Spraying contractors work small, wet or steep fields where a tractor can't go. They need a foldable agricultural sprayer drone that one person takes off a pickup, opens, fills and flies, many times a day. They refill and change packs between flights and hose the craft down at night. Crop chemicals, dust and rough tracks are daily conditions.

They already own chargers and battery packs, so the pack is given: 14 cells, 51.8 V, 28 Ah, 10.1 kg, 240 × 100 × 278 mm without its handle, with the plug pointing down.

The maker assembles in-house. It buys from machine shops, foundries, moulders of plastic and rubber, sheet-metal and welding shops, extruders, composite shops, board makers and printing services.

| Need | Target or limit |
|---|---|
| Volume | 300 a year for five years |
| Liquid | 30 L, 30 kg |
| Spray rate | 4 L/min, so 7.5 min of flight from a full tank |
| Drops | 50 to 200 µm |
| Folded, in the pickup | 1,300 × 850 × 1,000 mm high at most |
| Mass with pack, tank empty | 36.3 kg |
| Load factor, tank full, in flight and on landing | 2 g |
| One motor dead, tank full | Enough lift left for a powered landing |
| Live parts | IP65 |
| Opening, folding, changing pack or tank | By hand, no tools, no loose pieces |
| Works cost | €4,500 without pack; tooling €120,000 in all |

The designer's answer:

## What 30 litres asks of the lift

The brief allows 36.3 + 30 = 66.3 kg at take-off. My weight estimate stands at 41.4 kg with the pack, so I size for 71.4 kg, or 700 N. At 2 g the rotors must give 1,400 N. On landing each of four legs takes 71.4 × 9.81 × 2 / 4 = 350 N.

| Rotors | One motor dead | Folded length | Verdict |
|---|---|---|---|
| 4 | Three are left and can't balance | Fits | Out |
| 6 | Shut down the opposite one; four stay balanced | 1,145 mm | Chosen |
| 8, same propellers and tip gap | Best | Ring radius 1,014 / (2 sin 22.5°) = 1,325 mm, so 978 mm from the same hinges to the rotors; folds to about 2 × (978 × 0.96 − 250 + 60) = 1,500 mm | Out: limit is 1,300 |

Each propeller is 2 × (40 + 422) = 924 mm across. The side rotors stand 1,014 mm apart, which leaves 90 mm between tip circles, and the nose and tail rotors fit the same spacing. Neighbours turn opposite ways.

## Motors without gearing

A rotor needs an estimated 4.9 N m at 115 N, close to the 117 N of loaded hover, and 11 N m at 260 N and 4,000 rpm. A 100 rpm/V outrunner gives 9.55 / 100 = 0.0955 N m/A, so 120 A gives 11.5 N m; it is rated at 11.4 N m peak and 5.7 N m continuous. It drives the propeller directly. Lift goes through the shaft's head into the lower of two 6001 bearings. Torque goes from the magnet ring through the lid to the hub.

Six rotors give 1,560 N, or 2.2 g, for 10 s at most: they then draw 720 A, and the battery socket takes 750 A for that long. With four left, each lifts 175 N at about 7.5 N m. That exceeds the continuous rating, so the pilot must land at once.

## Six arms in a pickup

If the side arms hung down, their tips would reach 752 + 63 = 815 mm below hinges that stand 573 mm up. Folded level, front and rear arms would collide. So I lean the side hinge pins by 17.5°: the front arms fold back and rise, the rear ones fold forward and fall. They lie parallel, about 145 mm apart between centres, in rubber-lined clips. The end arms are only 450 mm long, so they hang, with 70 mm left to the ground.

## A hinge that doesn't rattle

Peak lift puts 260 N × 0.752 m = 196 N m on a side hinge. Tongue and fork alone would take this between flanks 18.5 mm long, at 10 kN or more per end, and their 0.1 mm of play would let the rotor drop 0.1 / 18.5 × 752 = 4 mm.

A collar therefore slides over the straight joint and screws onto an M54 × 1.5 thread. It has 0.06 mm of play, so it takes the moment before pin and fork do. The pin sits 12 mm off the arm's axis, which leaves a window for leads and hose.

| Section | Moment | Stress |
|---|---|---|
| Collar, 58/54 mm at the end of its thread | 197 N m | 41 MPa |
| Stub, 40/30 mm at the block's face | 205 N m | 48 MPa |
| Socket, 49/45.2 mm at its flange | 188 N m | 59 MPa |
| Carbon tube, 45/42 mm at the socket's mouth | 168 N m | 78 MPa |

All six hinges use the same pieces; only their roll and travel differ.

## Frame and legs at this price

Four 2 mm decks, 55 mm apart, sandwich extruded rails, cross members, webs and blocks. Spring pins take the shear and screws hold the sandwich shut. Carbon decks of equal thickness would weigh about 40% less, but the cost aim decides for laser-cut aluminium.

Each pair of legs and its skid is one bent 28 × 1.5 mm tube. If a foot slides freely, 350 N at 276 mm gives 97 N m and 123 MPa at the knee. Braces and skid reduce that. Landing on one skid doubles it to 246 MPa, about the yield of 6061-T6, so their share has to be worked out.

## Blades that stay stowed

Each blade pivots between hub and top plate. Rubber pads and PTFE washers hold it stowed, and spin throws it out. At 4,000 rpm it pulls an estimated 4 kN; the eye's 228 mm² then bears 18 MPa on average, and about three times that at the edge of its bore. Its fatigue life in moist PA6-GF30 has yet to be worked out and spin-tested.

## Fine drops at low pressure

Pressure nozzles tie drop size to flow. A spinning disc sets it by speed, so each arm carries one, 86 mm across. At 4 L/min, one disc throws 0.0111 kg/s and needs 0.0111 × 1,676 rad/s × 0.043² = 0.034 N m at 16,000 rpm, against 0.035 N m rated. Two 5 L/min pumps feed three discs each.

## Materials and processes

| Pieces | Material | Process and what it asks |
|---|---|---|
| Rails, cross members, webs | 6061-T6 | Extruded; screw ribs in the section |
| Corner and end blocks | 6061-T6 | Extruded and bored; hollow cells along one direction |
| Motor mounts, pump rail and saddles | 6063-T6 | Extruded; constant section, holes from a jig |
| Hinge roots and sockets | 7075-T6 | Turned, milled, anodised |
| Collars, stubs, motor bases, bell lids | 6061-T6 | Turned |
| Decks, hatches, hub plates | 6061-T6 | Laser cut, flat |
| Pack cradle and guides | 5052-H32 | Laser cut and bent, 3 mm inside radius |
| Blades, clips, clamps, nozzle brackets, cones and discs | PA6-GF30 | Injection moulded; draft and cored thick places |
| Canopy, tail cover | ASA | Injection moulded |
| Tank | HDPE, 3 mm | Rotomoulded; a blow mould costs too much for 1,500 tanks |
| Tank gaskets, pads | EPDM | Die cut from sheet |

Frameless motors, controllers, pumps, flow meter, cameras, avionics, bearings, latches and carbon tubes are bought.

## Current, signals and liquid

Loaded hover draws an estimated 170 A; the shafts alone take 6 × 4.9 × 279 / 51.8 = 158 A, so losses must be reckoned anew. The pack plugs into a sealed socket on the rear hatch. Copper plates 28 mm wide and 3 mm thick distribute the current, and a pair of 25 mm² leads runs through the right rail to the front. Each arm gets two 10 AWG leads, a signal lead and a 6 mm hose. Slack lies in waves inside the tube and gives the length that folding draws. The hose crosses hang below the lower decks, and the power cases lie above these.

## Building and servicing it

Blocks, rails and webs go onto the pinned lower decks. Power cases and boards follow, then the upper decks, legs, clips, pumps and tank. Arms are built on the bench, pinned to their roots and connected through the open hatches. Hatches, avionics and covers close the craft, and the pack drops in last. In the field, one spring latch frees the pack and two free the tank, whose outlet has a shut-off coupling.

## Does it meet the brief?

| Target | Verdict |
|---|---|
| 300 a year | Processes chosen for it |
| 30 L | Not shown yet: inner boxes of 34.9 L, less about 2.5 L for corners and recesses, leave about 32 L to the brim, so 30 L keep 2 L of headspace. Stowed blades lie close over the top, so the belly makes the room and reaches down to 283 mm above the ground; the last 35 mm add 268 × 250 × 35 mm = 2.3 L, and without them 30 L would stand at the brim. That margin is a rough 7%, so the tank's volume is to be taken from the model and tested |
| 4 L/min | Pumps met, 10 L/min; discs missed: 0.034 of 0.035 N m leaves next to nothing for air drag, about 0.002 N m on a smooth disc, so they need stronger motors or, if the drops allow, less speed |
| 7.5 min | To be tested: 170 A × 0.125 h = 21 of 28 Ah, with losses still to be reckoned anew |
| 50 to 200 µm | To be tested |
| Folded size | Met: about 1,145 × 760 × 905 mm of 1,300 × 850 × 1,000 mm |
| 36.3 kg | Missed: estimated 41.4 kg, 14% over. A list of weight and cost by piece must show where 5 kg, and what the other changes named here add, can come off; if that breaks the €4,500, which of the two limits will the buyer ease? |
| 2 g | To be tested: lift estimated at 2.2 g for 10 s, if the pack gives 720 A, which the buyer must confirm; frame and landing too |
| One motor dead | To be tested: lift estimated at 1,040 against 700 N; control too, as four rotors can't hold heading besides level: the flight controller needs a landing mode for that |
| IP65 | To be tested on power cases and bought units; the bays drain |
| By hand | Met for collars, blades and latches; the force to snap arms into their clips is to be tested |
| Cost | Not costed, nor is tooling; both need quotes before release; aluminium decks, shared sections and one hinge design serve it |
| Crop chemicals | To be tested: solvents can swell EPDM and craze PC and ASA, which may need other materials |
| Rough tracks | Missed: a stowed rotor can still turn in its bearings and a hanging end arm can swing; both need catches, which the model lacks |

I accept these weak spots:

- Each collar needs nearly nine turns.
- Once mended for 4 L/min, the discs still slow down above it.
- There is no stop button; the radio disarms the motors and pulling the pack isolates the craft.

Two more can hurt someone, and I don't accept them:

- The end arms must be lowered by hand, because their buffers can't take a free fall. Each end hinge needs a damper that lets a dropped arm sink slowly; its torque has to be worked out.
- Rotor leads have no fuses of their own. Each plus lead needs one at its bus plate that carries 120 A for 10 s but opens before a shorted lead burns; the power cases must find room for it.

The model that follows has neither the dampers nor the rotor leads' fuses yet. I hold back its release until both are in, the table's misses are mended, and the mass is down to 36.3 kg or to a limit that the buyer has agreed to.

design.py (build123d, millimetres) builds the pieces and their assembly, and ends with product, the parts list, where each made piece names the folder of its shop programs. Its other words: bodies: what moves as one, the first standing still; joins: how the copies of a body hold; joints: a tree, each at 0 in the pose drawn; stops: copies that meet at the end of a range; cables: drawn only; order: each copy with the way it comes from, and how far; show: about six seconds of the product at work; carries: the load of its use; yearly: how many are made in a year; spec: the ratings, loads, sizes and flows of such a product; drives: what moves each axis; tools: tool points with their payload; balances: it walks, flies, swims or balances. Part 1 of 5:

FILE: design.py
"""Six-rotor folding crop sprayer, 30 litres, folded for transport. The nose points to -y, the filler is on +x."""

import math
from collections import namedtuple
from functools import cache

from build123d import *


# ---------------------------------------------------------------- axes
ARM_Z = 573                                     # level of the side arms, and middle of the frame
SIDE_HINGE = (241, 250)                         # x, y of a side hinge on the open arm's axis
SIDE_SWEEP, SIDE_TILT, SIDE_FOLD = 20, 17.5, 109.4  # from the x axis; lean of the pin; travel
SIDE_REACH = 752                                # hinge to rotor
END_HINGE = (432, 595)                          # y, z of the nose and tail hinges
END_RISE, END_FOLD, END_REACH = 7, 97, 450
PIN_DROP = 12                                   # the pin lies this far off the arm's axis, on the folding side

# ---------------------------------------------------------------- frame
FRAME_H, DECK_T = 55, 2
FRAME_LOW, FRAME_TOP = ARM_Z - FRAME_H / 2, ARM_Z + FRAME_H / 2
DECK_LOW, DECK_TOP = FRAME_LOW - DECK_T, FRAME_TOP + DECK_T
RAIL_X, RAIL_W, RAIL_HALF, RAIL_WALL = 160, 30, 174, 1.5
RAIL_IN, RAIL_OUT = RAIL_X - RAIL_W / 2, RAIL_X + RAIL_W / 2
RAIL_SCREW_Y = (112, 136, 160)
SCREW_RIB = (8, 6)                              # width and depth of the rib that takes the decks' screws
RAIL_WINDOW = (147, 44, 38, 8)                  # y, length, height and corner of the cable windows
BEAM_W, BEAM_Y = 20, (-321, 110, 321)           # cross members
BEAM_SCREW_X, BEAM_HOLE_D, BEAM_HOLE_AT = (-135, -50, 50, 135), 25, [(-105, -8), (-20, 0), (20, 0), (105, 8)]
WEB_X, WEB_Y, WEB_L, WEB_SCREW = 155, 285, 60, 22  # shear webs from the corner blocks to the outer cross members
FRAME_PIN = (4, 8)                              # spring pins that locate the frame's members and take the shear off its screws
RAIL_PIN_Y, BEAM_PIN_X, WEB_PIN, BLOCK_PINS, END_PIN = (124, 148), 75, 10, [(-74, 12), (-84, -44)], (14, 338)
LEG_X, LEG_Y = 159, 192
BLOCK_FACE, BLOCK_HALF, BLOCK_DEEP = -36, 30, 42  # face behind the hinge, half width, depth along the arm
BLOCK_SCREWS = [(-42, 24), (-42, -24), (-72, 24)]  # along and across the arm
STUB_D, STUB_BORE, STUB_FROM, STUB_TO, STUB_SCREW = 40, 30, -72, -17, -52
CABLE_WAY = 28
SPIGOT_D, SPIGOT_LOW_D, SPIGOT_OUT, SPIGOT_BORE, LEG_SCREW_Z = 25, 24.7, 60, 16, 508
CLIP_SCREW_X, CLIP_SCREW_Z = 191, (-15, 15)
END_BLOCK_W, END_BLOCK_BACK, END_LEDGE_Y, END_BLOCK_TOP = 64, 352, 331.5, 28
END_SCREWS_LOW, END_SCREWS_TOP = [(24, 343), (24, 388)], [(24, 343)]
BUFFER_D, BUFFER_Z = 12, 552                    # stop of the hanging arm
DECK_BACK = -172                                # the front decks' edge toward the tank
BATTERY_Y, BATTERY = 190, (240, 100, 278)
BATTERY_Z, BATTERY_LUG = 398, (130, 45, 650)    # underside; width, length and underside of the plug's lug
CRADLE_W, CRADLE_T, CRADLE_R, CRADLE_FLANGE, CRADLE_PLAY = 80, 2, 3, 21, 0.5
CRADLE_SCREWS = [(134, -25), (134, 25)]
GUIDE_X, GUIDE_W, GUIDE_L, GUIDE_FLANGE, GUIDE_SCREW = 100, 16, 138, 19, 13  # upright strips before and behind the pack
BATTERY_ROOM = 3                                # between the pack and the decks' edges
SOCKET_Y, SOCKET_SCREW_X, SOCKET_GAP = 270, 58, 1.5  # the pack stands on its cradle, clear of the socket's top
PLUG, PLUG_FLOAT = (70, 14, 18), 1.5            # the socket's contacts float, so that the guides take the side loads
LATCH_D, LATCH_PITCH, LATCH_PIN, LATCH_STROKE, LATCH_HEX = 12, 1.5, 6, 9, (14, 5)  # index plungers M12 x 1.5
PACK_LATCH_L, PACK_LATCH_Z, TANK_LATCH_L, TANK_LATCH_Z = 12, 660, 36, 560

# ---------------------------------------------------------------- landing gear
LEG_D, LEG_WALL, LEG_BEND = 28, 1.5, 64
KNEE_Z, FOOT_X, FOOT_Y = 425, 289, 436          # corners of the tube's centre line
SLEEVE_D, SLEEVE_UP, SLEEVE_ON = 36, 14, 12
WEAR_RING_Y, WEAR_RING = 279, (33, 22)
BRACE_Z, BRACE_SIDE, BRACE_WALL, BRACE_END, BRACE_R = 285, 15, 1.5, 9, 3
CLAMP_L, CLAMP_WALL, CLAMP_GAP, CLAMP_EAR, CLAMP_LUG, CLAMP_BOSS = 54, 3, 0.5, 29, (-22, 12), (8.5, 9.5, 2.7)

# ---------------------------------------------------------------- hinge: x along the arm from the pin, folding toward -z
RING_D, RING_END, ROOT_SCREW_X = 56, -20, -28
THREAD_D, THREAD_PITCH, THREAD_FROM, THREAD_TO = 54, 1.5, -17.5, -6
RELIEF_D, PILOT_D, EAR_END = 51.6, 52.2, 9
SLOT_W, SLOT_FLOOR, PIN_D, PIN_L = 22, -10, 8, 40
PIN_SCREW_Y, PIN_FIT, PIN_SPOT = 15.5, 0.03, 11  # the pin slides in from a spot face, and a set screw in one ear holds it
LEAD_IN, WINDOW_BREAK = 0.5, 1.2                # chamfers of bores and forks, and of the window that the leads bend over
TONGUE_W, TONGUE_TOP, TONGUE_R, TONGUE_FILLET = 21.9, 21, 9.5, 4.5
WINDOW_W, WINDOW_LOW, WINDOW_TOP = 14, -2, 18
BUSH_D = 11
SOCKET_FACE, SOCKET_FLANGE, SOCKET_END, SOCKET_D = 23, 29, 105, 49
TUBE_D, TUBE_BORE, GLUE_GAP = 45, 42, 0.1
COLLAR_FROM, COLLAR_L, COLLAR_TRAVEL = 27, 55, 46  # drawn back; it runs forward to lock
COLLAR_D, COLLAR_RIB_D, COLLAR_RIBS, COLLAR_BAND = 58, 61, 40, (13, 41)
COLLAR_BORE, COLLAR_LIP, COLLAR_THREAD, COLLAR_GROOVE = PILOT_D + 0.06, 49.3, 14, (52.6, 50.2, 52.7)  # its greased O-ring is squeezed by 10%
SOCKET_SCREW = COLLAR_FROM + COLLAR_L + 3.8     # two screws in the thin wall peg the bonded tube and stop the collar; they bear no pull
SHEATH_D, SHEATH_L = 48, 92

# ---------------------------------------------------------------- rotor unit: x along the arm from the shaft, z up
MOUNT_FROM, MOUNT_TO, MOUNT_D, MOUNT_HALF, MOUNT_BOX, MOUNT_TOP = -70, 44, 51, 31, 21, 45
ESC_HALF, ESC_LOW, ESC_TOP, ESC_RIDGE, ESC_SCREW_X = 25, 24.5, 39.5, (15, 42.5), -56  # the ridge: half width and top
KEEL_HALF, KEEL_LOW, SLIT, SLIT_TO, LUG_T = 7, -39, 1.5, -20, 4
LUG_BLEND = 55                                  # the lug's root runs out on the clamp this many degrees from the keel
CLAMP_SCREW_X, CLAMP_SCREW_Z, LAMP_SCREW_Z = (-58, 21), -32, -32
TUBE_END, MOUNT_BORE, MOUNT_PEG_X = 27, TUBE_D + 0.1, -48  # two screws peg the mount to the tube and set the rotor's axis
LEAD_X, LEAD_NOTCH = 33, (24, 23, 17)           # where the controller's leads leave it; size, height and depth of their notch
PHASE_X, PHASE_Y, PHASE_PIN, PHASE_HOLE_D = -36, (-10, 0, 10), (6, 30), 8.5  # the stator's 150 A contact pins: size and tip
BASE_D, BASE_TOP, BASE_SCREW, TOWER_D, TOWER_STEP, TOWER_TOP = 88, 49, 20, 36, (42, 54), 74
BEARING = (12, 28, 8)                           # 6001-2RS with C3 clearance
WAVE_SPRING = (27.5, 24, 1.5)                   # preloads the bearings with 60 N
BEARING_Z = (48, 66)
SHAFT_TOP, SHAFT_HEAD = 79, (16, 2)
STATOR_D, STATOR_SLOTS, MAGNETS = 96, 36, 42
BELL_D, BELL_LOW, YOKE_BORE, YOKE_TOP = 104, 51, 101, 77
LID_TOP, LID_PILOT, LID_VENTS, VENT_D, VENT_R, VENT_H = 84, (14, 2), 16, 16, 53.2, 2.7
YOKE_DOGS, YOKE_DOG, YOKE_GRIP = 4, (14.4, 1), 0.06  # dogs on the yoke's rim: width and height; its interference on the lid
HUB_SCREWS, HUB_WELL = [(x, y) for x in (-7, 7) for y in (-14, 14)], 8  # under the top plate
PIVOT_Y, HUB_W, HUB_T, HUB_BLOCK, PLATE_T, PIVOT_WELL = 40, 26, 8, 42, 6, (9, 2)
BLADE_T, BLADE_EYE, WASHER_T, WASHER_D, WASHER_BORE = 12, 31, 0.5, 26, 8.2
BLADE_BUSH, BLADE_BORE, BLADE_BUSH_L = 10, 8, 11.8  # ISO 3547 bush 8 x 10 x 12
EYE_GROOVE = (10.3, 1.6, 4.4)                   # radius, width, and the web left: it evens the walls and cuts no fibre round the bush
ROOT_FLUTE_SPAN, ROOT_FLUTES = (10, 48), [(-9, 3), (-3, 2.2), (3, 1.4), (9, 0.4)]  # under the thick root: place across it, rise
BLADE_PAD_T, BLADE_PAD_SQUEEZE = 1.5, 0.3
BLADE_SEAT = BLADE_T / 2 + WASHER_T
HUB_GAP = 2 * BLADE_SEAT + BLADE_PAD_T - BLADE_PAD_SQUEEZE
BLADE_Z = LID_TOP + HUB_T + BLADE_SEAT
PLATE_Z = LID_TOP + HUB_T + HUB_GAP
BLADE_TOE, BLADE_TRAVEL = 2.5, (189, 199)       # stowed blades point this far inward; they swing until they meet the hub
# span from the pivot; leading and trailing edge across it; their heights; thickness
BLADE_ROWS = [(6, -12.5, 12.5, 0, 0, 9), (16, -16, 21, 0.5, -0.5, 8.5), (30, -20, 35, 4, -3, 6.5), (48, -24, 52, 8, -9, 5), (68, -26, 64, 10, -14, 4.5),
              (100, -25, 61, 10, -14, 4.5), (260, -18, 41, 6, -6, 3.8), (422, -10, 20, 2.5, -1.5, 2)]
BLADE_LAND = 0.8                                # blunt edges
LAMP_D, LAMP_H, LAMP_SPIGOT = 48, 19, 5

# ---------------------------------------------------------------- nozzle, under the rotor unit
NOZZLE_X, NOZZLE_HOLE, NOZZLE_SCREW = -9, 11, 21
BRACKET_W, BRACKET_RIB_Y, HOSE_GUARD = 16, 5.3, (10, 18)  # the guard lines the keel's hole: bore, length
BRACKET_T, BRACKET_L, STALK_D, STALK_BORE, STALK_TOP, STALK_L = 3.5, 40, 22, 19, -46, 102
CONE_Z, CONE_FLANGE, CONE_SCREW_R, CONE_T = -176, 47, 20, 3
BARREL_D, BARREL_L, BARREL_FLANGE, BARREL_BORE, BARREL_FLOOR = 36, 36, 4, 28, 3
BARREL_RIBS, BARREL_GROOVE = 7, (32.5, 2)
DISC_Z, DISC_D, DISC_TEETH, DISC_HUB, DISC_DISH, DISC_LOBES = -219, 86, 44, 6, 4, 6  # its face rises by the dish from the hub to the teeth
DISC_FLAT, DISC_SHAFT = 2.5, 14                 # flat and length of the shaft's end

# ---------------------------------------------------------------- tank: y from its parting
TANK_Y, TANK_WALL, TANK_EDGE, TANK_COVE = -12, 3, 12, 4
TANK_HALF, TANK_SEAT, TANK_TOP, TANK_FRONT, TANK_BACK = 216, 606, 718, -153, 146
BELLY_HALF, BELLY_LOW, BELLY_BACK, SUMP_LOW = 137, 283, 104, 263
FILLER_AT, FILLER_TILT, FILLER_D, FILLER_NECK, FILLER_HOLE = (191, 759), 28, 120, 22, 96
VENT_X, NECK_D, NECK_L, NECK_HOLE = -101, 42, 15, 24
VENT_HOLE, VENT_SPIGOT = 3, (6, 5)              # air comes in through a duckbill valve on this spigot, and no liquid gets out
SUMP_NECK, SUMP_THREAD = 22, (NECK_D, 5, 2, 2)
LATCH_GROOVE = (10, 20)                         # depth and height of the belly's grooves for the latch pins
FILLER_THREAD, NECK_THREAD = (FILLER_D, 5, 2, 2), (NECK_D, 4, 1.5, 1)  # size, pitch, turns, height of the rib
THREAD_TOP, THREAD_CREST, FILLER_PLAY, NECK_PLAY = -6, 0.8, 0.35, 0.25
TICK_Z, BELLY_TICK_Z, BELLY_TICK_Y = range(622, 667, 11), range(350, 491, 35), -68
PAD = (26, 150, 6)
TANK_GUIDE, TANK_GUIDE_Z = (50, 20, 7), 589     # rubber guides leave the belly 1 of play on each side
TANK_GUIDE_Y, TANK_GUIDE_X, BUMPER_X, BUMPER_L = (-90, 25), 62, 85, 40
CAP_CATCH, CATCH_PIN = (12, 3, 8), (3, 20, -14)  # the filler cap's cheeks: spacing, thickness, reach; their pin: size, length, height

# ---------------------------------------------------------------- covers
COVER_WALL, COVER_EDGE, COVER_STEP = 2.5, 7, (272, 612)  # the rim steps up over the corner blocks
CANOPY_RIM, CANOPY_BACK, CANOPY_CROWN, CANOPY_EAVE, CANOPY_CREASE, CANOPY_SLOPE = 556, -168, 674, 632, -285, 28
CANOPY_PLAN = [(176, CANOPY_BACK), (176, -316), (143, -379), (110, -399)]
RIDGE_TOP, RIDGE_HALF, RIDGE_CREASE, RIDGE_BLEND, RIDGE_BEVEL = 701, 52, -308, 8, 11
CANOPY_POSTS = [(78, -184, 55), (LEG_X, -LEG_Y, 25)]  # x, y, length of the pillar under each screw
CANOPY_BOSS, BOSS_D, INSERT, KEY_HOLE = (108, -345), 10, (5, 8), 10  # the nose is screwed from below, through holes that also drain the bay
TAIL_FRONT, TAIL_BACK, TAIL_HALF, TAIL_TOP = 246, 400, 176, 649
TAIL_POSTS = [(105, 268, 40), (105, 345, 35)]
NOTCH_HALF, NOTCH_Z = 35, 592
CLIP_T, CLIP_WEB, CLIP_RIB, CLIP_MOUTH, CLIP_JAW, LINER_T = 12, 3, 2.4, 26.5, 8.5, 3
CLIP_LEAD_IN = (6, 13, 2)                       # from, to and flare of the jaws' ends
CLIP_LINER_W, CLIP_LINER_LIP, CLIP_LINER_TURN = 8, 9, 6  # its lips reach this far past the tube's middle, turned to the arm's path

# ---------------------------------------------------------------- pumps and electrics
PUMP_X, PUMP_Y, PUMP_Z, PORT_Y, PORT_Z, PORT_HALF = 94, -285, 474, -313, 456, 36
PUMP_RAIL, PUMP_RAIL_Y, PUMP_RIB, PUMP_RIB_Y = (276, 70, 24), -292, (9, 3), (-292, -266)
PUMP_RAIL_SCREWS = [(x, y) for x in (-112, 112) for y in PUMP_RIB_Y]
SADDLE_L, SADDLE_HALF, SADDLE_SCREW, SADDLE_LEG, SADDLE_LOW = 45, 44, 38, 28, 468
SADDLE_SHOULDER, RAIL_PLUG_X = 14, 90
METER_Y, METER_SCREW_X = -300, 17
CAMERA_Y, CAMERA_Z, CAMERA_SCREW_X = 356, 484, 58
MAST_D, MAST_H, ANTENNA_D, ANTENNA_H, WHIP = 29, 22, 24, 62, (192, -204)
BOARD, BOARD_Y, BOARD_LIFT, BOARD_SCREWS = (150, 60, 2), 278, 6, [(x, y) for x in (-70, 70) for y in (-24, 24)]
BOARD_STUD = 6                                  # the spacers' studs pass case, deck and nut
CASE, CASE_T, CASE_R, CASE_SEAL_T = (172, 62), 1.5, 2, 5  # the trough round each board: length, inside width
SEAL_HOLE = {3: 2.5, 4: 3, 5: 4, 9: 7}          # a lead, and the hole in the foam that grips it
CASE_FLOOR = FRAME_LOW + CASE_T
BOARD_Z, BOARD_CORNER = CASE_FLOOR + BOARD_LIFT, 4
HATCH, HATCH_OPENING, HATCH_SCREWS = (156, 68), (140, 56), [(x, y) for x in (-70, 70) for y in (-26, 26)]  # over each board
HATCH_T, HATCH_GASKET_T, HATCH_SPACER = 3, 3, (8, 4.3, 2)  # the screws draw the hatch onto spacers, which set the gasket's squeeze
HATCH_Z = DECK_TOP + HATCH_SPACER[2]
HATCH_TOP = HATCH_Z + HATCH_T
VOLTS, HOVER_AMPS, AUX_FUSE = 51.8, 170, 3
BUS_PLATE, BUS_Y, LUG_X, LUG_Y = (45, 28, 3), 16, 15, (9.5, 22.5)  # copper plates, plus at +y; inner lugs feed the side arms
BUS_Z = BOARD_Z + BOARD[2]
BUS_TOP = BUS_Z + BUS_PLATE[2]
ROTOR_LUG, TRUNK_LUG = (10, 1.5, 6, 3.5, 24), (13, 2.5, 10, 7, 30)  # palm's width and thickness, barrel's size and bore, length
FEED_PIN_D, FEED_PIN_TOP, FEED_SLEEVE = 10, 622, 18
# Sealed sockets along the board's middle: x, size of the lead, and how far toward the tank it passes the case's end seal.
BUS_PLUGS = {"right": (30, 3, 0), "left": (-30, 3, -6), "end": (41, 3, -6), "trunk": (-41, 3, 0), "hub": (52, 3, 12)}
AUX_PLUGS = {"right pump": (63, 4, 6), "left pump": (-63, 4, 6), "module": (-52, 4, 12)}
MANIFOLD_AT, MANIFOLD_Z, MANIFOLD_FOOT = {-1: (44, -221), 1: (96, 302)}, 512, 19  # the hose crosses hang under the lower decks
# x, y, width, length, height
AVIONICS = {"Flight controller": (0, -216, 54, 73, 18), "Power module": (-98, -216, 42, 60, 14), "Bus hub": (98, -216, 48, 60, 14),
            "Receiver": (-112, -278, 46, 60, 14), "Positioning unit": (112, -278, 50, 60, 14)}
UNIT_SOCKETS = (-15, -5, 5, 15)
DECK_WINDOW = (52, -216, 26, 44)                # x, y, width, length
LEAD_HOLE, CAMERA_HOLE = (94, -192), (-44, 340)
SIDE_HOSE_X, END_HOSE_Y = {-1: 134, 1: 137}, 339  # where the hoses rise through the lower decks
HOSE_CLIP_Y, HOSE_CLIP = 60, (10, -9.5)          # the rear cross's hose hangs under the left rail, this far from the clips' screws
GROMMET_BORE, GROMMET_HOLE, GROMMET_D, GROMMET_LIP, GROMMET_BEAD = 8, 12, 16, 1.5, 0.5
LEAD_BUSH = (3, 5, 7, 4.5)                      # bore, hole, flange, length
CLEAR, CLOSE = {3: 3.4, 4: 4.5, 5: 5.5}, {4: 4.1, 5: 5.1}  # holes for screws, and for those that also clock a piece
CLINCH = {3: (4.2, 6.3, 1.5), 4: (5.4, 7.9, 2), 5: (6.4, 8.7, 2), 6: (8.7, 11, 4)}  # self-clinching nuts: hole, body, height

Arm = namedtuple("Arm", "name frame roll fold reach hand")


def side_frame(sx, sy):
    """The open side arm at its hinge: x outward, z up."""
    heading = math.degrees(math.atan2(sy * math.sin(math.radians(SIDE_SWEEP)), sx * math.cos(math.radians(SIDE_SWEEP))))
    return Pos(sx * SIDE_HINGE[0], sy * SIDE_HINGE[1], ARM_Z) * Rot(0, 0, heading)


def end_frame(sy):
    return Pos(0, sy * END_HINGE[0], END_HINGE[1]) * Rot(0, 0, sy * 90) * Rot(0, -END_RISE, 0)


# Neighbouring rotors turn opposite ways, so three propellers are left-handed.
ARMS = [Arm("front right", side_frame(1, -1), 90 + SIDE_TILT, SIDE_FOLD, SIDE_REACH, -1),
        Arm("front left", side_frame(-1, -1), -90 - SIDE_TILT, SIDE_FOLD, SIDE_REACH, -1),
        Arm("rear right", side_frame(1, 1), SIDE_TILT - 90, SIDE_FOLD, SIDE_REACH, 1),
        Arm("rear left", side_frame(-1, 1), 90 - SIDE_TILT, SIDE_FOLD, SIDE_REACH, 1),
        Arm("nose", end_frame(-1), 0, END_FOLD, END_REACH, 1),
        Arm("tail", end_frame(1), 0, END_FOLD, END_REACH, -1)]
SIDE_ARMS, END_ARMS = ARMS[:4], ARMS[4:]
CORNERS = [(1, -1), (-1, -1), (1, 1), (-1, 1)]


def root_at(arm):
    return arm.frame * Rot(arm.roll, 0, 0)


def socket_at(arm, share=1):
    return root_at(arm) * Pos(0, 0, -PIN_DROP) * Rot(0, arm.fold * share, 0) * Pos(0, 0, PIN_DROP)


def tube_at(arm):
    return socket_at(arm) * Rot(-arm.roll, 0, 0)


def rotor_at(arm):
    return tube_at(arm) * Pos(arm.reach, 0, 0)


def nozzle_at(arm):
    return rotor_at(arm) * Pos(NOZZLE_X, 0, 0)


def blade_at(arm, side):
    """A stowed blade: its span, x, points back along the arm."""
    return rotor_at(arm) * Pos(0, side * PIVOT_Y, BLADE_Z) * Rot(0, 0, 180 + side * BLADE_TOE)


def spot(place, *xyz):
    return (place * Pos(*xyz)).position


def way(place, *xyz):
    return spot(place, *xyz) - place.position


def facing(at, direction):
    """A place at a point, with its z along a direction."""
    return Plane(Vector(at), z_dir=Vector(direction)).location


def both(points):
    """The points and their mirror images across x = 0."""
    return [(s * p[0], *p[1:]) for p in points for s in (1, -1)]


def whole(half):
    """A closed outline from its half on +x."""
    return [*half, *((-p[0], *p[1:]) for p in reversed(half) if p[0])]


def corner_arc(before, at, after, radius):
    """Start, middle and end of the arc that rounds a corner."""
    a, b = (before - at).normalized(), (after - at).normalized()
    half = math.radians(a.get_angle(b)) / 2
    return at + a * (radius / math.tan(half)), at + (a + b).normalized() * (radius / math.sin(half) - radius), at + b * (radius / math.tan(half))


def outline(corners, plane=Plane.XY):
    """A face through corners (u, v), or (u, v, radius) where one is rounded."""
    points = [plane.from_local_coords(c[:2]) for c in corners]
    turns = [corner_arc(points[k - 1], points[k], points[(k + 1) % len(points)], c[2]) if len(c) > 2 else (points[k],) for k, c in enumerate(corners)]
    edges = []
    for turn, following in zip(turns, turns[1:] + turns[:1]):
        if len(turn) == 3:
            edges.append(Edge.make_three_point_arc(*turn))
        if (following[0] - turn[-1]).length > 1e-6:
            edges.append(Edge.make_line(turn[-1], following[0]))
    face = Face(Wire(edges))
    return face if face.normal_at().dot(plane.z_dir) > 0 else -face


def about_z(profile):
    """The half section of a round piece, from (radius, z)."""
    return outline(profile, Plane.XZ)


def about_x(profile):
    """The half section of a round piece, from (radius, x)."""
    return outline([(p[1], p[0], *p[2:]) for p in profile])


def ring(outer, inner, z0, z1):
    return [(inner / 2, z0), (outer / 2, z0), (outer / 2, z1), (inner / 2, z1)]


# A hole: mouth, direction, size, depth, and "tap", "ream", "sunk", "flat" or "plain". A blind tapped hole is drilled three pitches deeper.
Bore = namedtuple("Bore", "at along d depth kind blind", defaults=("plain", False))
PITCH = {3: 0.5, 4: 0.7, 5: 0.8, 6: 1}
SUNK_HEAD = {4.5: 9, 5.5: 11.2}
UP, DOWN = (0, 0, 1), (0, 0, -1)


def drilled(holes):
    """What the drills, taps and countersinks take away."""
    tools = []
    for h in holes:
        r = h.d / 2
        profile = [(0, -1), (r, -1), (r, h.depth), (0, h.depth)]
        if h.kind == "sunk":
            head = SUNK_HEAD[h.d] / 2
            profile[1:2] = [(head, -1), (head, 0), (r, head - r)]
        if h.blind and h.kind == "plain":
            profile[-1] = (0, h.depth + 0.6 * r)
        elif h.blind:
            core, end = r - PITCH[h.d] / 2, h.depth + 3 * PITCH[h.d]
            profile[-1:] = [(core, h.depth), (core, end), (0, end + 0.6 * core)]
        tools.append(Solid.revolve(about_z(profile), 360, Axis.Z).moved(facing(h.at, h.along)))
    return tools


def radial(x, angle, radius, d, depth, kind="plain"):
    """A hole toward the x axis, turned about it from the top."""
    out = way(Rot(angle, 0, 0), 0, 0, 1)
    return Bore(Vector(x, 0, 0) + out * radius, -out, d, depth, kind)


# ================================================================ frame
def corner_xy(along, across):
    """A point of the rear right corner block, in the frame's plan."""
    p = spot(side_frame(1, 1), along, across, 0)
    return p.X, p.Y


BLOCK_BACK = BLOCK_FACE - BLOCK_DEEP
TO_BLOCK = side_frame(1, 1).inverse() * Pos(0, 0, ARM_Z)
BLOCK_CORNER_X = 204
BLOCK_PLAN = [(*corner_xy(BLOCK_FACE, BLOCK_HALF), 1), (*corner_xy(BLOCK_BACK, BLOCK_HALF), 3), (*corner_xy(BLOCK_BACK, -16), 2),
              (LEG_X - 16, LEG_Y + 17, 14), (LEG_X - 16, RAIL_HALF, 3), (BLOCK_CORNER_X, RAIL_HALF, 2), (*corner_xy(BLOCK_FACE, -BLOCK_HALF), 1)]
BLOCK_CELLS = [[(*corner_xy(x, y), 2) for x, y in ((-42, 5), (-42, 18), (-48, 18), (-48, 27), (-66, 27), (-66, 18), (-70, 18), (-70, 5))],
               [(*corner_xy(x, y), 2) for x, y in ((-42, -5), (-70, -5), (-70, -21), (-76, -24), (-76, -41), (-57, -48), (-48, -33), (-48, -18), (-42, -18))]]
CORNER_BLOCK_HOLES = [*(Bore((x, y, s * FRAME_H / 2), (0, 0, -s), 4, 10, "tap", True) for x, y in BLOCK_SCREWS for s in (1, -1)),
                      *(Bore((STUB_SCREW, 0, s * FRAME_H / 2), (0, 0, -s), CLOSE[5], 9) for s in (1, -1)),
                      *(Bore((x, y, s * FRAME_H / 2), (0, 0, -s), FRAME_PIN[0], 7, "plain", True) for x, y in BLOCK_PINS for s in (1, -1)),
                      *(Bore(spot(TO_BLOCK, CLIP_SCREW_X, RAIL_HALF, z), way(TO_BLOCK, 0, 1, 0), 5, 16, "tap") for z in CLIP_SCREW_Z)]
STUB_SEAT = [(0, STUB_FROM), (STUB_D / 2, STUB_FROM), (STUB_D / 2, BLOCK_FACE - LEAD_IN), (STUB_D / 2 + LEAD_IN, BLOCK_FACE), (0, BLOCK_FACE)]


def block_outline(corners):
    return outline(corners).moved(TO_BLOCK)


@cache
def make_corner_block():
    """Joins decks, leg and side arm. Turned over, the same block serves the other hand."""
    with BuildPart() as block:
        extrude(block_outline(BLOCK_PLAN), FRAME_H / 2, both=True)
        extrude([block_outline(cell) for cell in BLOCK_CELLS], FRAME_H / 2, both=True, mode=Mode.SUBTRACT)
        with Locations(spot(TO_BLOCK, LEG_X, LEG_Y, 0)):
            Cylinder(SPIGOT_D / 2, FRAME_H, mode=Mode.SUBTRACT)
        chamfer([e for e in block.edges() if e.is_closed], LEAD_IN)
        revolve(about_x(STUB_SEAT), Axis.X, mode=Mode.SUBTRACT)
        revolve(about_x(ring(CABLE_WAY, 0, BLOCK_BACK - 0.5, STUB_FROM)), Axis.X, mode=Mode.SUBTRACT)
        add(drilled(CORNER_BLOCK_HOLES), mode=Mode.SUBTRACT)
    return block.part


TO_END = end_frame(1).inverse()


def end_xz(y, z):
    """A point of the frame's side view, in the tail block."""
    p = spot(TO_END, 0, y, z)
    return p.X, p.Z


def end_face_y(z):
    rise = math.radians(END_RISE)
    return END_HINGE[0] + BLOCK_FACE / math.cos(rise) + (END_HINGE[1] - z) * math.tan(rise)


END_BLOCK_SIDE = [(*end_xz(end_face_y(FRAME_LOW), FRAME_LOW), 1), (BLOCK_FACE, END_BLOCK_TOP - 0.5, 2), (-76, END_BLOCK_TOP - 0.5, 2),
                  end_xz(END_BLOCK_BACK, FRAME_TOP), (*end_xz(END_LEDGE_Y, FRAME_TOP), 1), (*end_xz(END_LEDGE_Y, FRAME_TOP - 6), 1),
                  (*end_xz(END_BLOCK_BACK - 2, FRAME_TOP - 6), 2), (*end_xz(END_BLOCK_BACK - 2, FRAME_LOW + 6), 2),
                  (*end_xz(END_LEDGE_Y, FRAME_LOW + 6), 1), (*end_xz(END_LEDGE_Y, FRAME_LOW), 1)]
END_BLOCK_CELLS = [[(-42, 17, 3), (-69, 17, 3), (-69, -17, 3), (-42, -17, 3)],
                   [(-42, -24, 3), (-76, -24, 3), (*end_xz(356, FRAME_LOW + 6), 3), (*end_xz(394, FRAME_LOW + 6), 3)]]
END_BLOCK_HOLES = [*(Bore(spot(TO_END, x, y, FRAME_LOW), way(TO_END, *UP), 4, 6.5, "tap") for x, y in both(END_SCREWS_LOW)),
                   *(Bore(spot(TO_END, x, y, FRAME_TOP), way(TO_END, *DOWN), 4, 6.5, "tap") for x, y in both(END_SCREWS_TOP)),
                   *(Bore(spot(TO_END, x, y, z), way(TO_END, *inward), FRAME_PIN[0], 6.5)
                     for x, y in both([END_PIN]) for z, inward in ((FRAME_LOW, UP), (FRAME_TOP, DOWN))),
                   Bore((STUB_SCREW, 0, END_BLOCK_TOP - 0.5), DOWN, CLOSE[5], 9),
                   Bore((BLOCK_FACE, 0, end_xz(end_face_y(BUFFER_Z), BUFFER_Z)[1]), (-1, 0, 0), 4, 9.5, "tap", True)]


@cache
def make_end_block():
    """Carries the nose or tail arm at its rise."""
    with BuildPart() as block:
        extrude(outline(END_BLOCK_SIDE, Plane.XZ), END_BLOCK_W / 2, both=True)
        extrude([outline(cell, Plane.XZ) for cell in END_BLOCK_CELLS], END_BLOCK_W / 2, both=True, mode=Mode.SUBTRACT)
        revolve(about_x(STUB_SEAT), Axis.X, mode=Mode.SUBTRACT)
        revolve(about_x(ring(CABLE_WAY, 0, -100, STUB_FROM)), Axis.X, mode=Mode.SUBTRACT)
        add(drilled(END_BLOCK_HOLES), mode=Mode.SUBTRACT)
    return block.part


def rib_holes(screws, pins, faces=(-1,)):
    """Tapped holes in both ribs of a member, and holes for pins in the lower (-1) or upper (1) one."""
    return [*(Bore((x, y, s * FRAME_H / 2), (0, 0, -s), 4, SCREW_RIB[1], "tap") for x, y in screws for s in (1, -1)),
            *(Bore((x, y, s * FRAME_H / 2), (0, 0, -s), FRAME_PIN[0], SCREW_RIB[1]) for x, y in pins for s in faces)]


RAIL_HOLES = rib_holes([(0, s * y) for y in RAIL_SCREW_Y for s in (1, -1)], [(0, s * y) for y in RAIL_PIN_Y for s in (1, -1)], (1, -1))
RAIL_HOLES += [Bore((RAIL_W / 2, 0, TANK_LATCH_Z - ARM_Z), (-1, 0, 0), LATCH_D + 0.2, RAIL_W),
               *(Bore((0, s * HOSE_CLIP_Y, -FRAME_H / 2), UP, 4, SCREW_RIB[1], "tap") for s in (1, -1))]


def ribbed_box(width):
    """Section of rails and cross members: a box with a rib for screws under its top and over its floor."""
    with BuildSketch() as section:
        Rectangle(width, FRAME_H)
        Rectangle(width - 2 * RAIL_WALL, FRAME_H - 2 * RAIL_WALL, mode=Mode.SUBTRACT)
        with GridLocations(1, FRAME_H - SCREW_RIB[1], 1, 2):
            RectangleRounded(*SCREW_RIB, 1)
    return section.face()


@cache
def make_side_rail():
    """The leads between the two bays run inside it."""
    with BuildPart() as rail:
        extrude(ribbed_box(RAIL_W).moved(Plane.XZ.location), RAIL_HALF, both=True)
        with BuildSketch(Plane.YZ):
            with Locations((RAIL_WINDOW[0], 0), (-RAIL_WINDOW[0], 0)):
                RectangleRounded(*RAIL_WINDOW[1:])
        extrude(amount=-RAIL_W, mode=Mode.SUBTRACT)
        add(drilled(RAIL_HOLES), mode=Mode.SUBTRACT)
    return rail.part


BEAM_HOLES = [*rib_holes([(x, 0) for x in BEAM_SCREW_X], both([(BEAM_PIN_X, 0)])),
              *(Bore((x, -BEAM_W / 2, z), (0, 1, 0), BEAM_HOLE_D, BEAM_W) for x, z in BEAM_HOLE_AT)]
WEB_HOLES = rib_holes(both([(WEB_SCREW, 0)]), both([(WEB_PIN, 0)]))


@cache
def make_cross_member():
    with BuildPart() as beam:
        extrude(ribbed_box(BEAM_W).moved(Plane.YZ.location), RAIL_IN, both=True)
        add(drilled(BEAM_HOLES), mode=Mode.SUBTRACT)
    return beam.part


@cache
def make_frame_web():
    """A short length of the cross members' section: it carries the end rotor's lift on to the corner block."""
    with BuildPart() as web:
        extrude(ribbed_box(BEAM_W).moved(Plane.YZ.location), WEB_L / 2, both=True)
        add(drilled(WEB_HOLES), mode=Mode.SUBTRACT)
    return web.part


def deck_pins(sy, upper):
    """A deck's spring pins: x, y, and the member that each stands in."""
    pins = [(x, sy * y, f"End block-{1 + (sy > 0)}") for x, y in both([END_PIN])]
    for sx in (1, -1):
        corner = CORNERS.index((sx, sy)) + 1
        pins += [(sx * RAIL_X, sy * y, f"Side rail-{1 + (sx < 0)}") for y in RAIL_PIN_Y]
        pins += [(sx * x, sy * y, f"Corner block-{corner}") for x, y in (corner_xy(*p) for p in BLOCK_PINS)]
        if not upper:
            pins += [(sx * WEB_X, sy * WEB_Y + s * WEB_PIN, f"Frame web-{corner}") for s in (1, -1)]
            pins += [(sx * BEAM_PIN_X, y, f"Cross member-{k + 1}") for k, y in enumerate(BEAM_Y) if y * sy > 0]
    return pins


def deck_screws(sy, upper):
    """Where the M4 screws of a deck go into rails, cross members and blocks."""
    half = [(RAIL_X, y) for y in RAIL_SCREW_Y] + [corner_xy(*p) for p in BLOCK_SCREWS] + (END_SCREWS_TOP if upper else END_SCREWS_LOW)
    half += [(WEB_X, WEB_Y + s * WEB_SCREW) for s in (1, -1)]
    return both([(x, sy * y) for x, y in half]) + [(x, y) for y in BEAM_Y if y * sy > 0 for x in BEAM_SCREW_X]


def board_screws(sy):
    return [(x, sy * BOARD_Y + y) for x, y in BOARD_SCREWS]


def hatch_screws(sy):
    return [(x, sy * BOARD_Y + y) for x, y in HATCH_SCREWS]


def grommets(sy):
    hoses = [*both([(SIDE_HOSE_X[sy], MANIFOLD_AT[sy][1])]), (MANIFOLD_AT[sy][0], sy * END_HOSE_Y)]
    return [(CAMERA_HOLE[0], sy * CAMERA_HOLE[1]), *hoses, *(both([LEAD_HOLE]) if sy < 0 else [])]


def manifold_screw(sy):
    return MANIFOLD_AT[sy][0], MANIFOLD_AT[sy][1] - sy * MANIFOLD_FOOT


GUIDE_SCREWS = both([(GUIDE_X, BATTERY_Y + s * (BATTERY[1] / 2 + GUIDE_SCREW)) for s in (1, -1)])


def deck_nuts(sy, upper):
    """A deck's self-clinching nuts: x, y, thread, and 1 on its top or -1 under it."""
    if upper:
        return [(x, y, 4, -1) for x, y, *_ in both(CANOPY_POSTS[:1] if sy < 0 else TAIL_POSTS) + hatch_screws(sy)]
    cradle = both([(x, BATTERY_Y + y, 4, -1) for x, y in CRADLE_SCREWS]) + [(x, y, 4, 1) for x, y in GUIDE_SCREWS] if sy > 0 else []
    return [(x, y, 3, -1) for x, y in board_screws(sy)] + both([(CAMERA_SCREW_X, sy * CAMERA_Y, 3, 1)]) + cradle


def deck_holes(sy, upper):
    """A deck's cut holes and the drilled ones for its nuts and pins, each as x, y, size."""
    cut = [(x, y, CLEAR[4]) for x, y in deck_screws(sy, upper)] + both([(corner_xy(STUB_SCREW, 0)[0], sy * corner_xy(STUB_SCREW, 0)[1], CLEAR[5])])
    if upper:
        cut += both([(LEG_X, sy * LEG_Y, CLEAR[4])]) + (both([(*WHIP, LEAD_BUSH[1]), (*CANOPY_BOSS, CLEAR[4])]) if sy < 0 else [])
    else:
        cut += both([(LEG_X, sy * LEG_Y, SPIGOT_D + 0.3)]) + [(x, y, GROMMET_HOLE) for x, y in grommets(sy)] + [(*manifold_screw(sy), CLEAR[4])]
        if sy < 0:
            cut += [(x, y, CLEAR[4]) for x, y in PUMP_RAIL_SCREWS] + both([(*WHIP, 6.4), (*CANOPY_BOSS, KEY_HOLE)])
    return cut, [(x, y, CLINCH[d][0]) for x, y, d, _ in deck_nuts(sy, upper)] + [(x, y, FRAME_PIN[0]) for x, y, _ in deck_pins(sy, upper)]


DECK_TAIL = RAIL_SCREW_Y[0] - 12
DECK_SHOULDER = [(RAIL_OUT, DECK_TAIL, 5), (RAIL_OUT, RAIL_HALF), *BLOCK_PLAN[-2:], BLOCK_PLAN[0]]
DECK_NOTCH = [(END_BLOCK_W / 2 + 1, 385, 2), (END_BLOCK_W / 2 + 1, END_BLOCK_BACK - 1, 2)]
DECK_ENDS = {(-1, False): [(176, 266, 2), (176, 316, 20), (143, 379, 20), (110, 399, 20), (40, 399, 2), (36, 402, 2)],
             (-1, True): [(167, 266, 2), (167, 314, 20), (134, 370, 20), (106, 385, 20), *DECK_NOTCH],
             (1, False): [(176, 266, 2), (176, 402, 50)],
             (1, True): [(167, 266, 2), (167, 385, 48), *DECK_NOTCH]}


def deck(sy, upper):
    """One of the four plates that sandwich the frame."""
    inner = [(RAIL_IN, -DECK_BACK, 22), (RAIL_IN, DECK_TAIL, 5)] if sy < 0 else []
    cut, nuts = deck_holes(sy, upper)
    with BuildPart() as plate:
        with BuildSketch():
            add(outline(whole([(p[0], sy * p[1], *p[2:]) for p in inner + DECK_SHOULDER + DECK_ENDS[sy, upper]])))
            for x, y, d in cut + nuts:
                with Locations((x, y)):
                    Circle(d / 2, mode=Mode.SUBTRACT)
            if sy > 0:
                with Locations((0, BATTERY_Y)):
                    side = BATTERY_ROOM if upper else CRADLE_PLAY + CRADLE_T + CRADLE_R
                    RectangleRounded(BATTERY[0] + 2 * side, BATTERY[1] + 2 * BATTERY_ROOM, 9, mode=Mode.SUBTRACT)
            elif upper:
                with Locations(*both([DECK_WINDOW[:2]])):
                    RectangleRounded(*DECK_WINDOW[2:], 6, mode=Mode.SUBTRACT)
            if upper:
                with Locations((0, sy * BOARD_Y)):
                    SlotOverall(*HATCH_OPENING, mode=Mode.SUBTRACT)
        extrude(amount=DECK_T)
    return plate.part


def make_front_lower_deck():
    return deck(-1, False)


def make_front_upper_deck():
    return deck(-1, True)


def make_rear_lower_deck():
    return deck(1, False)


def make_rear_upper_deck():
    return deck(1, True)


CRADLE_IN = BATTERY[0] / 2 + CRADLE_PLAY
CRADLE_H = FRAME_LOW - BATTERY_Z
CRADLE_WINDOWS = [(0.28, 45), (0.68, 45)]       # share of the height, length


def make_battery_cradle():
    """A strap that hangs from the lower rear deck; z = 0 is the face that the battery stands on."""
    out, t, r = CRADLE_IN + CRADLE_T, CRADLE_T, CRADLE_R
    under = [(out, -t, r + t), (out, CRADLE_H, r), (CRADLE_IN + CRADLE_FLANGE, CRADLE_H)]
    over = [(CRADLE_IN + CRADLE_FLANGE, CRADLE_H + t), (CRADLE_IN, CRADLE_H + t, r + t), (CRADLE_IN, 0, r)]
    with BuildPart() as cradle:
        extrude(outline(whole(under + over), Plane.XZ), CRADLE_W / 2, both=True)
        with BuildSketch(Plane.YZ):
            for share, length in CRADLE_WINDOWS:
                with Locations((0, share * CRADLE_H)):
                    RectangleRounded(CRADLE_W - 36, length, 8)
        extrude(amount=out, both=True, mode=Mode.SUBTRACT)
        add(drilled([Bore((x, y, CRADLE_H + t), DOWN, CLEAR[4], t) for x, y in both(CRADLE_SCREWS)]), mode=Mode.SUBTRACT)
    return cradle.part


def make_battery_guide():
    """Hangs under the lower deck, which is z = 0; the pack's face is y = 0, and the bend leads it in."""
    face, t, r = CRADLE_PLAY, CRADLE_T, CRADLE_R
    side = [(face, -GUIDE_L), (face, 0, r + t), (GUIDE_FLANGE, 0), (GUIDE_FLANGE, -t), (face + t, -t, r), (face + t, -GUIDE_L)]
    with BuildPart() as guide:
        extrude(outline(side, Plane.YZ), GUIDE_W / 2, both=True)
        add(drilled([Bore((0, GUIDE_SCREW, 0), DOWN, CLEAR[4], t)]), mode=Mode.SUBTRACT)
    return guide.part


def latch_body(length):
    """An index plunger's sleeve; z = 0 is under its hexagon."""
    bore, low = LATCH_PIN / 2 + 0.04, 3 - length
    with BuildPart() as body:
        with BuildSketch():
            RegularPolygon(LATCH_HEX[0] / 2, 6, major_radius=False)
        extrude(amount=LATCH_HEX[1])
        Cylinder(LATCH_D / 2, length, align=(Align.CENTER, Align.CENTER, Align.MAX))
        Hole(bore)
        revolve(about_z(ring(9, 0, low, low + 2 + LATCH_STROKE)), Axis.Z, mode=Mode.SUBTRACT)
    return body.part


def latch_pin(length):
    """Its own spring holds it out; pulled back and given a quarter turn, it stays in."""
    r, tip, low, knob = LATCH_PIN / 2, -length - LATCH_STROKE, 3 - length, LATCH_HEX[1]
    return turned([(0, tip), (r - 0.6, tip), (r, tip + 0.6), (r, low), (4.4, low), (4.4, low + 2), (r, low + 2), (r, knob), (5.5, knob), (5.5, knob + 8),
                   (9, knob + 10), (9, knob + 15, 3), (0, knob + 15)])


# ================================================================ landing gear
SKID_Z = SLEEVE_D / 2
SKID_PATH = [Vector(LEG_X, -LEG_Y, DECK_LOW), Vector(LEG_X, -LEG_Y, KNEE_Z), Vector(FOOT_X, -FOOT_Y, SKID_Z),
             Vector(FOOT_X, FOOT_Y, SKID_Z), Vector(LEG_X, LEG_Y, KNEE_Z), Vector(LEG_X, LEG_Y, DECK_LOW)]
LEG_WAY = (SKID_PATH[2] - SKID_PATH[1]).normalized()
SKID_HOLES = [Bore((LEG_X, s * (LEG_Y + LEG_D / 2), LEG_SCREW_Z), (0, -s, 0), CLEAR[4], 3) for s in (1, -1)]


def bent_tube(corners, outer, inner):
    with BuildPart() as tube:
        with BuildLine() as path:
            FilletPolyline(*corners, radius=LEG_BEND)
        with BuildSketch(Plane(corners[0], z_dir=corners[1] - corners[0])):
            Circle(outer / 2)
            Circle(inner / 2, mode=Mode.SUBTRACT)
        sweep(path=path.wire())
    return tube.part


@cache
def make_skid():
    """Two splayed legs and the skid between them, bent from one tube."""
    with BuildPart() as skid:
        add(bent_tube(SKID_PATH, LEG_D, LEG_D - 2 * LEG_WALL))
        add(drilled(SKID_HOLES), mode=Mode.SUBTRACT)
    return skid.part


def make_foot_sleeve():
    start, _, end = corner_arc(*SKID_PATH[1:4], LEG_BEND)
    return bent_tube([start - LEG_WAY * SLEEVE_UP, SKID_PATH[2], end + Vector(0, SLEEVE_ON, 0)], SLEEVE_D, LEG_D)


def foot_sleeve_at(sx, sy):
    """The sleeve is drawn on the front right bend; for the other hand it is turned over, and its upper end stays on the leg."""
    ahead = Vector(0, 1, 0)
    drawn = Plane(SKID_PATH[2], x_dir=ahead - LEG_WAY, z_dir=LEG_WAY.cross(ahead))
    flip = lambda v: Vector(sx * v.X, -sy * v.Y, v.Z)
    there = Plane(flip(drawn.origin), x_dir=flip(drawn.x_dir), z_dir=flip(LEG_WAY).cross(flip(ahead)))
    return there.location * drawn.location.inverse()


SPIGOT_SKIN = [(0, FRAME_H), (SPIGOT_D / 2 - 0.52, FRAME_H), (SPIGOT_D / 2 - 0.02, FRAME_H - 0.5), (SPIGOT_D / 2 - 0.02, -DECK_T),
               (SPIGOT_LOW_D / 2, -DECK_T - 1), (SPIGOT_LOW_D / 2, 1 - SPIGOT_OUT), (SPIGOT_LOW_D / 2 - 1, -SPIGOT_OUT)]
SPIGOT_DEEP = 92
SPIGOT_HOLES = [Bore((0, 0, FRAME_H), DOWN, 4, 10, "tap", True), Bore((0, SPIGOT_LOW_D / 2, LEG_SCREW_Z - FRAME_LOW), (0, -1, 0), 4, 5.5, "tap")]


@cache
def make_leg_spigot():
    """Stands in the corner block and reaches down into the leg"""
    floor = SPIGOT_DEEP - SPIGOT_OUT
    with BuildPart() as spigot:
        revolve(about_z([*SPIGOT_SKIN, (SPIGOT_BORE / 2, -SPIGOT_OUT), (SPIGOT_BORE / 2, floor), (0, floor + 0.3 * SPIGOT_BORE)]), Axis.Z)
        add(drilled(SPIGOT_HOLES), mode=Mode.SUBTRACT)
    return spigot.part


def clamp_at(sx, sy):
    """Middle of a brace clamp: y along the leg, x toward the brace."""
    inward = (Vector(-1, 0, 0) + LEG_WAY * LEG_WAY.X).normalized()
    at = SKID_PATH[1] + LEG_WAY * ((BRACE_Z - CLAMP_EAR * inward.Z - KNEE_Z) / LEG_WAY.Z)
    flip = lambda v: Vector(sx * v.X, -sy * v.Y, v.Z)
    return Plane(flip(at), x_dir=flip(inward), z_dir=flip(inward).cross(flip(LEG_WAY))).location


def brace_at(sy):
    pin = spot(clamp_at(1, sy), CLAMP_EAR, 0, 0)
    return Plane((0, pin.Y, pin.Z), x_dir=(1, 0, 0), z_dir=way(clamp_at(1, sy), *UP)).location


BRACE_PIN = spot(clamp_at(1, -1), CLAMP_EAR, 0, 0).X
BRACE_HOLES = [Bore((s * BRACE_PIN, 0, BRACE_SIDE / 2), DOWN, CLEAR[4], BRACE_SIDE) for s in (1, -1)]


@cache
def make_brace():
    with BuildPart() as brace:
        with BuildSketch(Plane.YZ):
            RectangleRounded(BRACE_SIDE, BRACE_SIDE, BRACE_R)
            offset(amount=-BRACE_WALL, mode=Mode.SUBTRACT)
        extrude(amount=BRACE_PIN + BRACE_END, both=True)
        add(drilled(BRACE_HOLES), mode=Mode.SUBTRACT)
    return brace.part

@cache
def make_brace_clamp():
    """Half of the tee clamp: two screws draw the halves onto the leg, and their ears take the brace."""
    r, ear, (x, y), (boss_d, boss_h, pilot) = LEG_D / 2 + CLAMP_WALL, BRACE_SIDE / 2, CLAMP_LUG, CLAMP_BOSS
    with BuildPart() as half:
        Cylinder(r, CLAMP_L, rotation=(90, 0, 0))
        with BuildSketch(Plane.XY.offset(CLAMP_GAP)):
            Rectangle(r + 0.3, 22, align=(Align.MIN, Align.CENTER))
        extrude(amount=ear - CLAMP_GAP)
        with BuildSketch(Plane.XY.offset(ear)):
            with Locations((CLAMP_EAR, 0)):
                Circle(11)
            Rectangle(CLAMP_EAR, 22, align=(Align.MIN, Align.CENTER))
        extrude(amount=CLAMP_WALL)
        with BuildSketch(Plane.XY.offset(CLAMP_GAP)):
            with Locations((x / 2, y), (x / 2, -y)):
                SlotCenterToCenter(-x, 11)
        extrude(amount=CLAMP_WALL)
        with BuildSketch(Plane.XY.offset(CLAMP_GAP)):
            with Locations((x, y)):
                Circle(boss_d / 2)
        extrude(amount=boss_h, taper=1.5)
        Cylinder(LEG_D / 2, CLAMP_L, rotation=(90, 0, 0), mode=Mode.SUBTRACT)
        with BuildSketch(Plane.XY.offset(CLAMP_GAP)):
            Rectangle(4 * CLAMP_EAR, CLAMP_L - 0.2)
        extrude(amount=r, taper=1.5, mode=Mode.INTERSECT)
        with Locations((x, y, 0)):
            Cone(pilot / 2 + 0.1, pilot / 2 - 0.1, boss_h + 1, align=(Align.CENTER, Align.CENTER, Align.MIN), mode=Mode.SUBTRACT)
        add(drilled([Bore((CLAMP_EAR, 0, r), DOWN, CLEAR[4], r), Bore((x, -y, r), DOWN, 3.9, r)]), mode=Mode.SUBTRACT)
    return half.part


# ================================================================ hinge
ROOT_SCREW_ANGLES = (45, 135, 225, 315)
STUB_SKIN = [(STUB_D / 2 - 0.52, STUB_FROM), (STUB_D / 2 - 0.02, STUB_FROM + 0.5), (STUB_D / 2 - 0.02, STUB_TO - 0.5), (STUB_D / 2 - 0.52, STUB_TO)]
STUB_HOLES = [*(radial(ROOT_SCREW_X, a, STUB_D / 2, 4, 6, "tap") for a in ROOT_SCREW_ANGLES),
              *(radial(STUB_SCREW, a + b, STUB_D / 2, 5, 6, "tap") for a in (0, 90 + SIDE_TILT, 90 - SIDE_TILT) for b in (0, 180))]


@cache
def make_hinge_stub():
    """Bonded into block and root with retaining compound, so that neither can rock; screws in close holes set each hinge's roll."""
    with BuildPart() as stub:
        revolve(about_x([*STUB_SKIN, (STUB_BORE / 2, STUB_TO), (STUB_BORE / 2, STUB_FROM)]), Axis.X)
        add(drilled(STUB_HOLES), mode=Mode.SUBTRACT)
    return stub.part


ROOT_SKIN = [(PILOT_D / 2 - 2, EAR_END), (PILOT_D / 2, EAR_END - 2), (PILOT_D / 2, THREAD_TO), (THREAD_D / 2, THREAD_TO - 0.9), (THREAD_D / 2, THREAD_FROM),
             (RELIEF_D / 2, THREAD_FROM), (RELIEF_D / 2, RING_END), (RING_D / 2, RING_END), (RING_D / 2, BLOCK_FACE + 0.5), (RING_D / 2 - 0.5, BLOCK_FACE)]
ROOT_BORE = [(STUB_D / 2 + 0.5, BLOCK_FACE), (STUB_D / 2, BLOCK_FACE + 0.5), (STUB_D / 2, STUB_TO), (CABLE_WAY / 2, STUB_TO), (CABLE_WAY / 2, SLOT_FLOOR + 1),
             (0, SLOT_FLOOR + 1)]
ROOT_HOLES = [*(radial(ROOT_SCREW_X, a, RING_D / 2, CLOSE[4], 9) for a in ROOT_SCREW_ANGLES),
              Bore((EAR_END, PIN_SCREW_Y, -PIN_DROP), (-1, 0, 0), 4, EAR_END - 1, "tap")]
PIN_HOLES = [Bore((0, -PILOT_D / 2, -PIN_DROP), (0, 1, 0), PIN_D + PIN_FIT, PILOT_D, "ream"),
             *(Bore((0, s * PILOT_D / 2, -PIN_DROP), (0, -s, 0), PIN_SPOT, (PILOT_D - PIN_L) / 2, "flat") for s in (1, -1))]


@cache
def make_hinge_root():
    """The fork of the hinge. The slot's floor is the stop of the open arm; the thread is M54 x 1.5."""
    with BuildPart() as root:
        revolve(about_x([(0, EAR_END), *ROOT_SKIN, *ROOT_BORE]), Axis.X)
        flank = [(SLOT_FLOOR, SLOT_W / 2), (EAR_END - LEAD_IN, SLOT_W / 2), (EAR_END, SLOT_W / 2 + LEAD_IN)]
        extrude(outline([*flank, *((x, -y) for x, y in reversed(flank))]), RING_D / 2, both=True, mode=Mode.SUBTRACT)
        add(drilled(ROOT_HOLES + PIN_HOLES), mode=Mode.SUBTRACT)
    return root.part


SOCKET_SKIN = [(SOCKET_D / 2 - 1, SOCKET_END), (SOCKET_D / 2, SOCKET_END - 3), (SOCKET_D / 2, SOCKET_FLANGE), (PILOT_D / 2, SOCKET_FLANGE),
               (PILOT_D / 2, SLOT_FLOOR)]
SOCKET_BORE = [(TUBE_D / 2 + GLUE_GAP + 0.4, SOCKET_END), (TUBE_D / 2 + GLUE_GAP, SOCKET_END - 0.4), (TUBE_D / 2 + GLUE_GAP, SOCKET_FLANGE), (0, SOCKET_FLANGE)]
CHIN = math.radians(SIDE_FOLD - 90)             # the tongue's underside leans so that the folded arm clears the slot's floor
TONGUE_SIDE = [(SOCKET_FACE, -PIN_DROP - TONGUE_R / math.cos(CHIN) + SOCKET_FACE * math.tan(CHIN), TONGUE_FILLET),
               (-TONGUE_R, -PIN_DROP - TONGUE_R / math.cos(CHIN) - TONGUE_R * math.tan(CHIN), TONGUE_R), (-TONGUE_R, WINDOW_LOW), (SLOT_FLOOR, WINDOW_LOW + 4)]
SOCKET_HOLES = [radial(SOCKET_SCREW, a, SOCKET_D / 2, 4, 3, "tap") for a in (90, 270)]
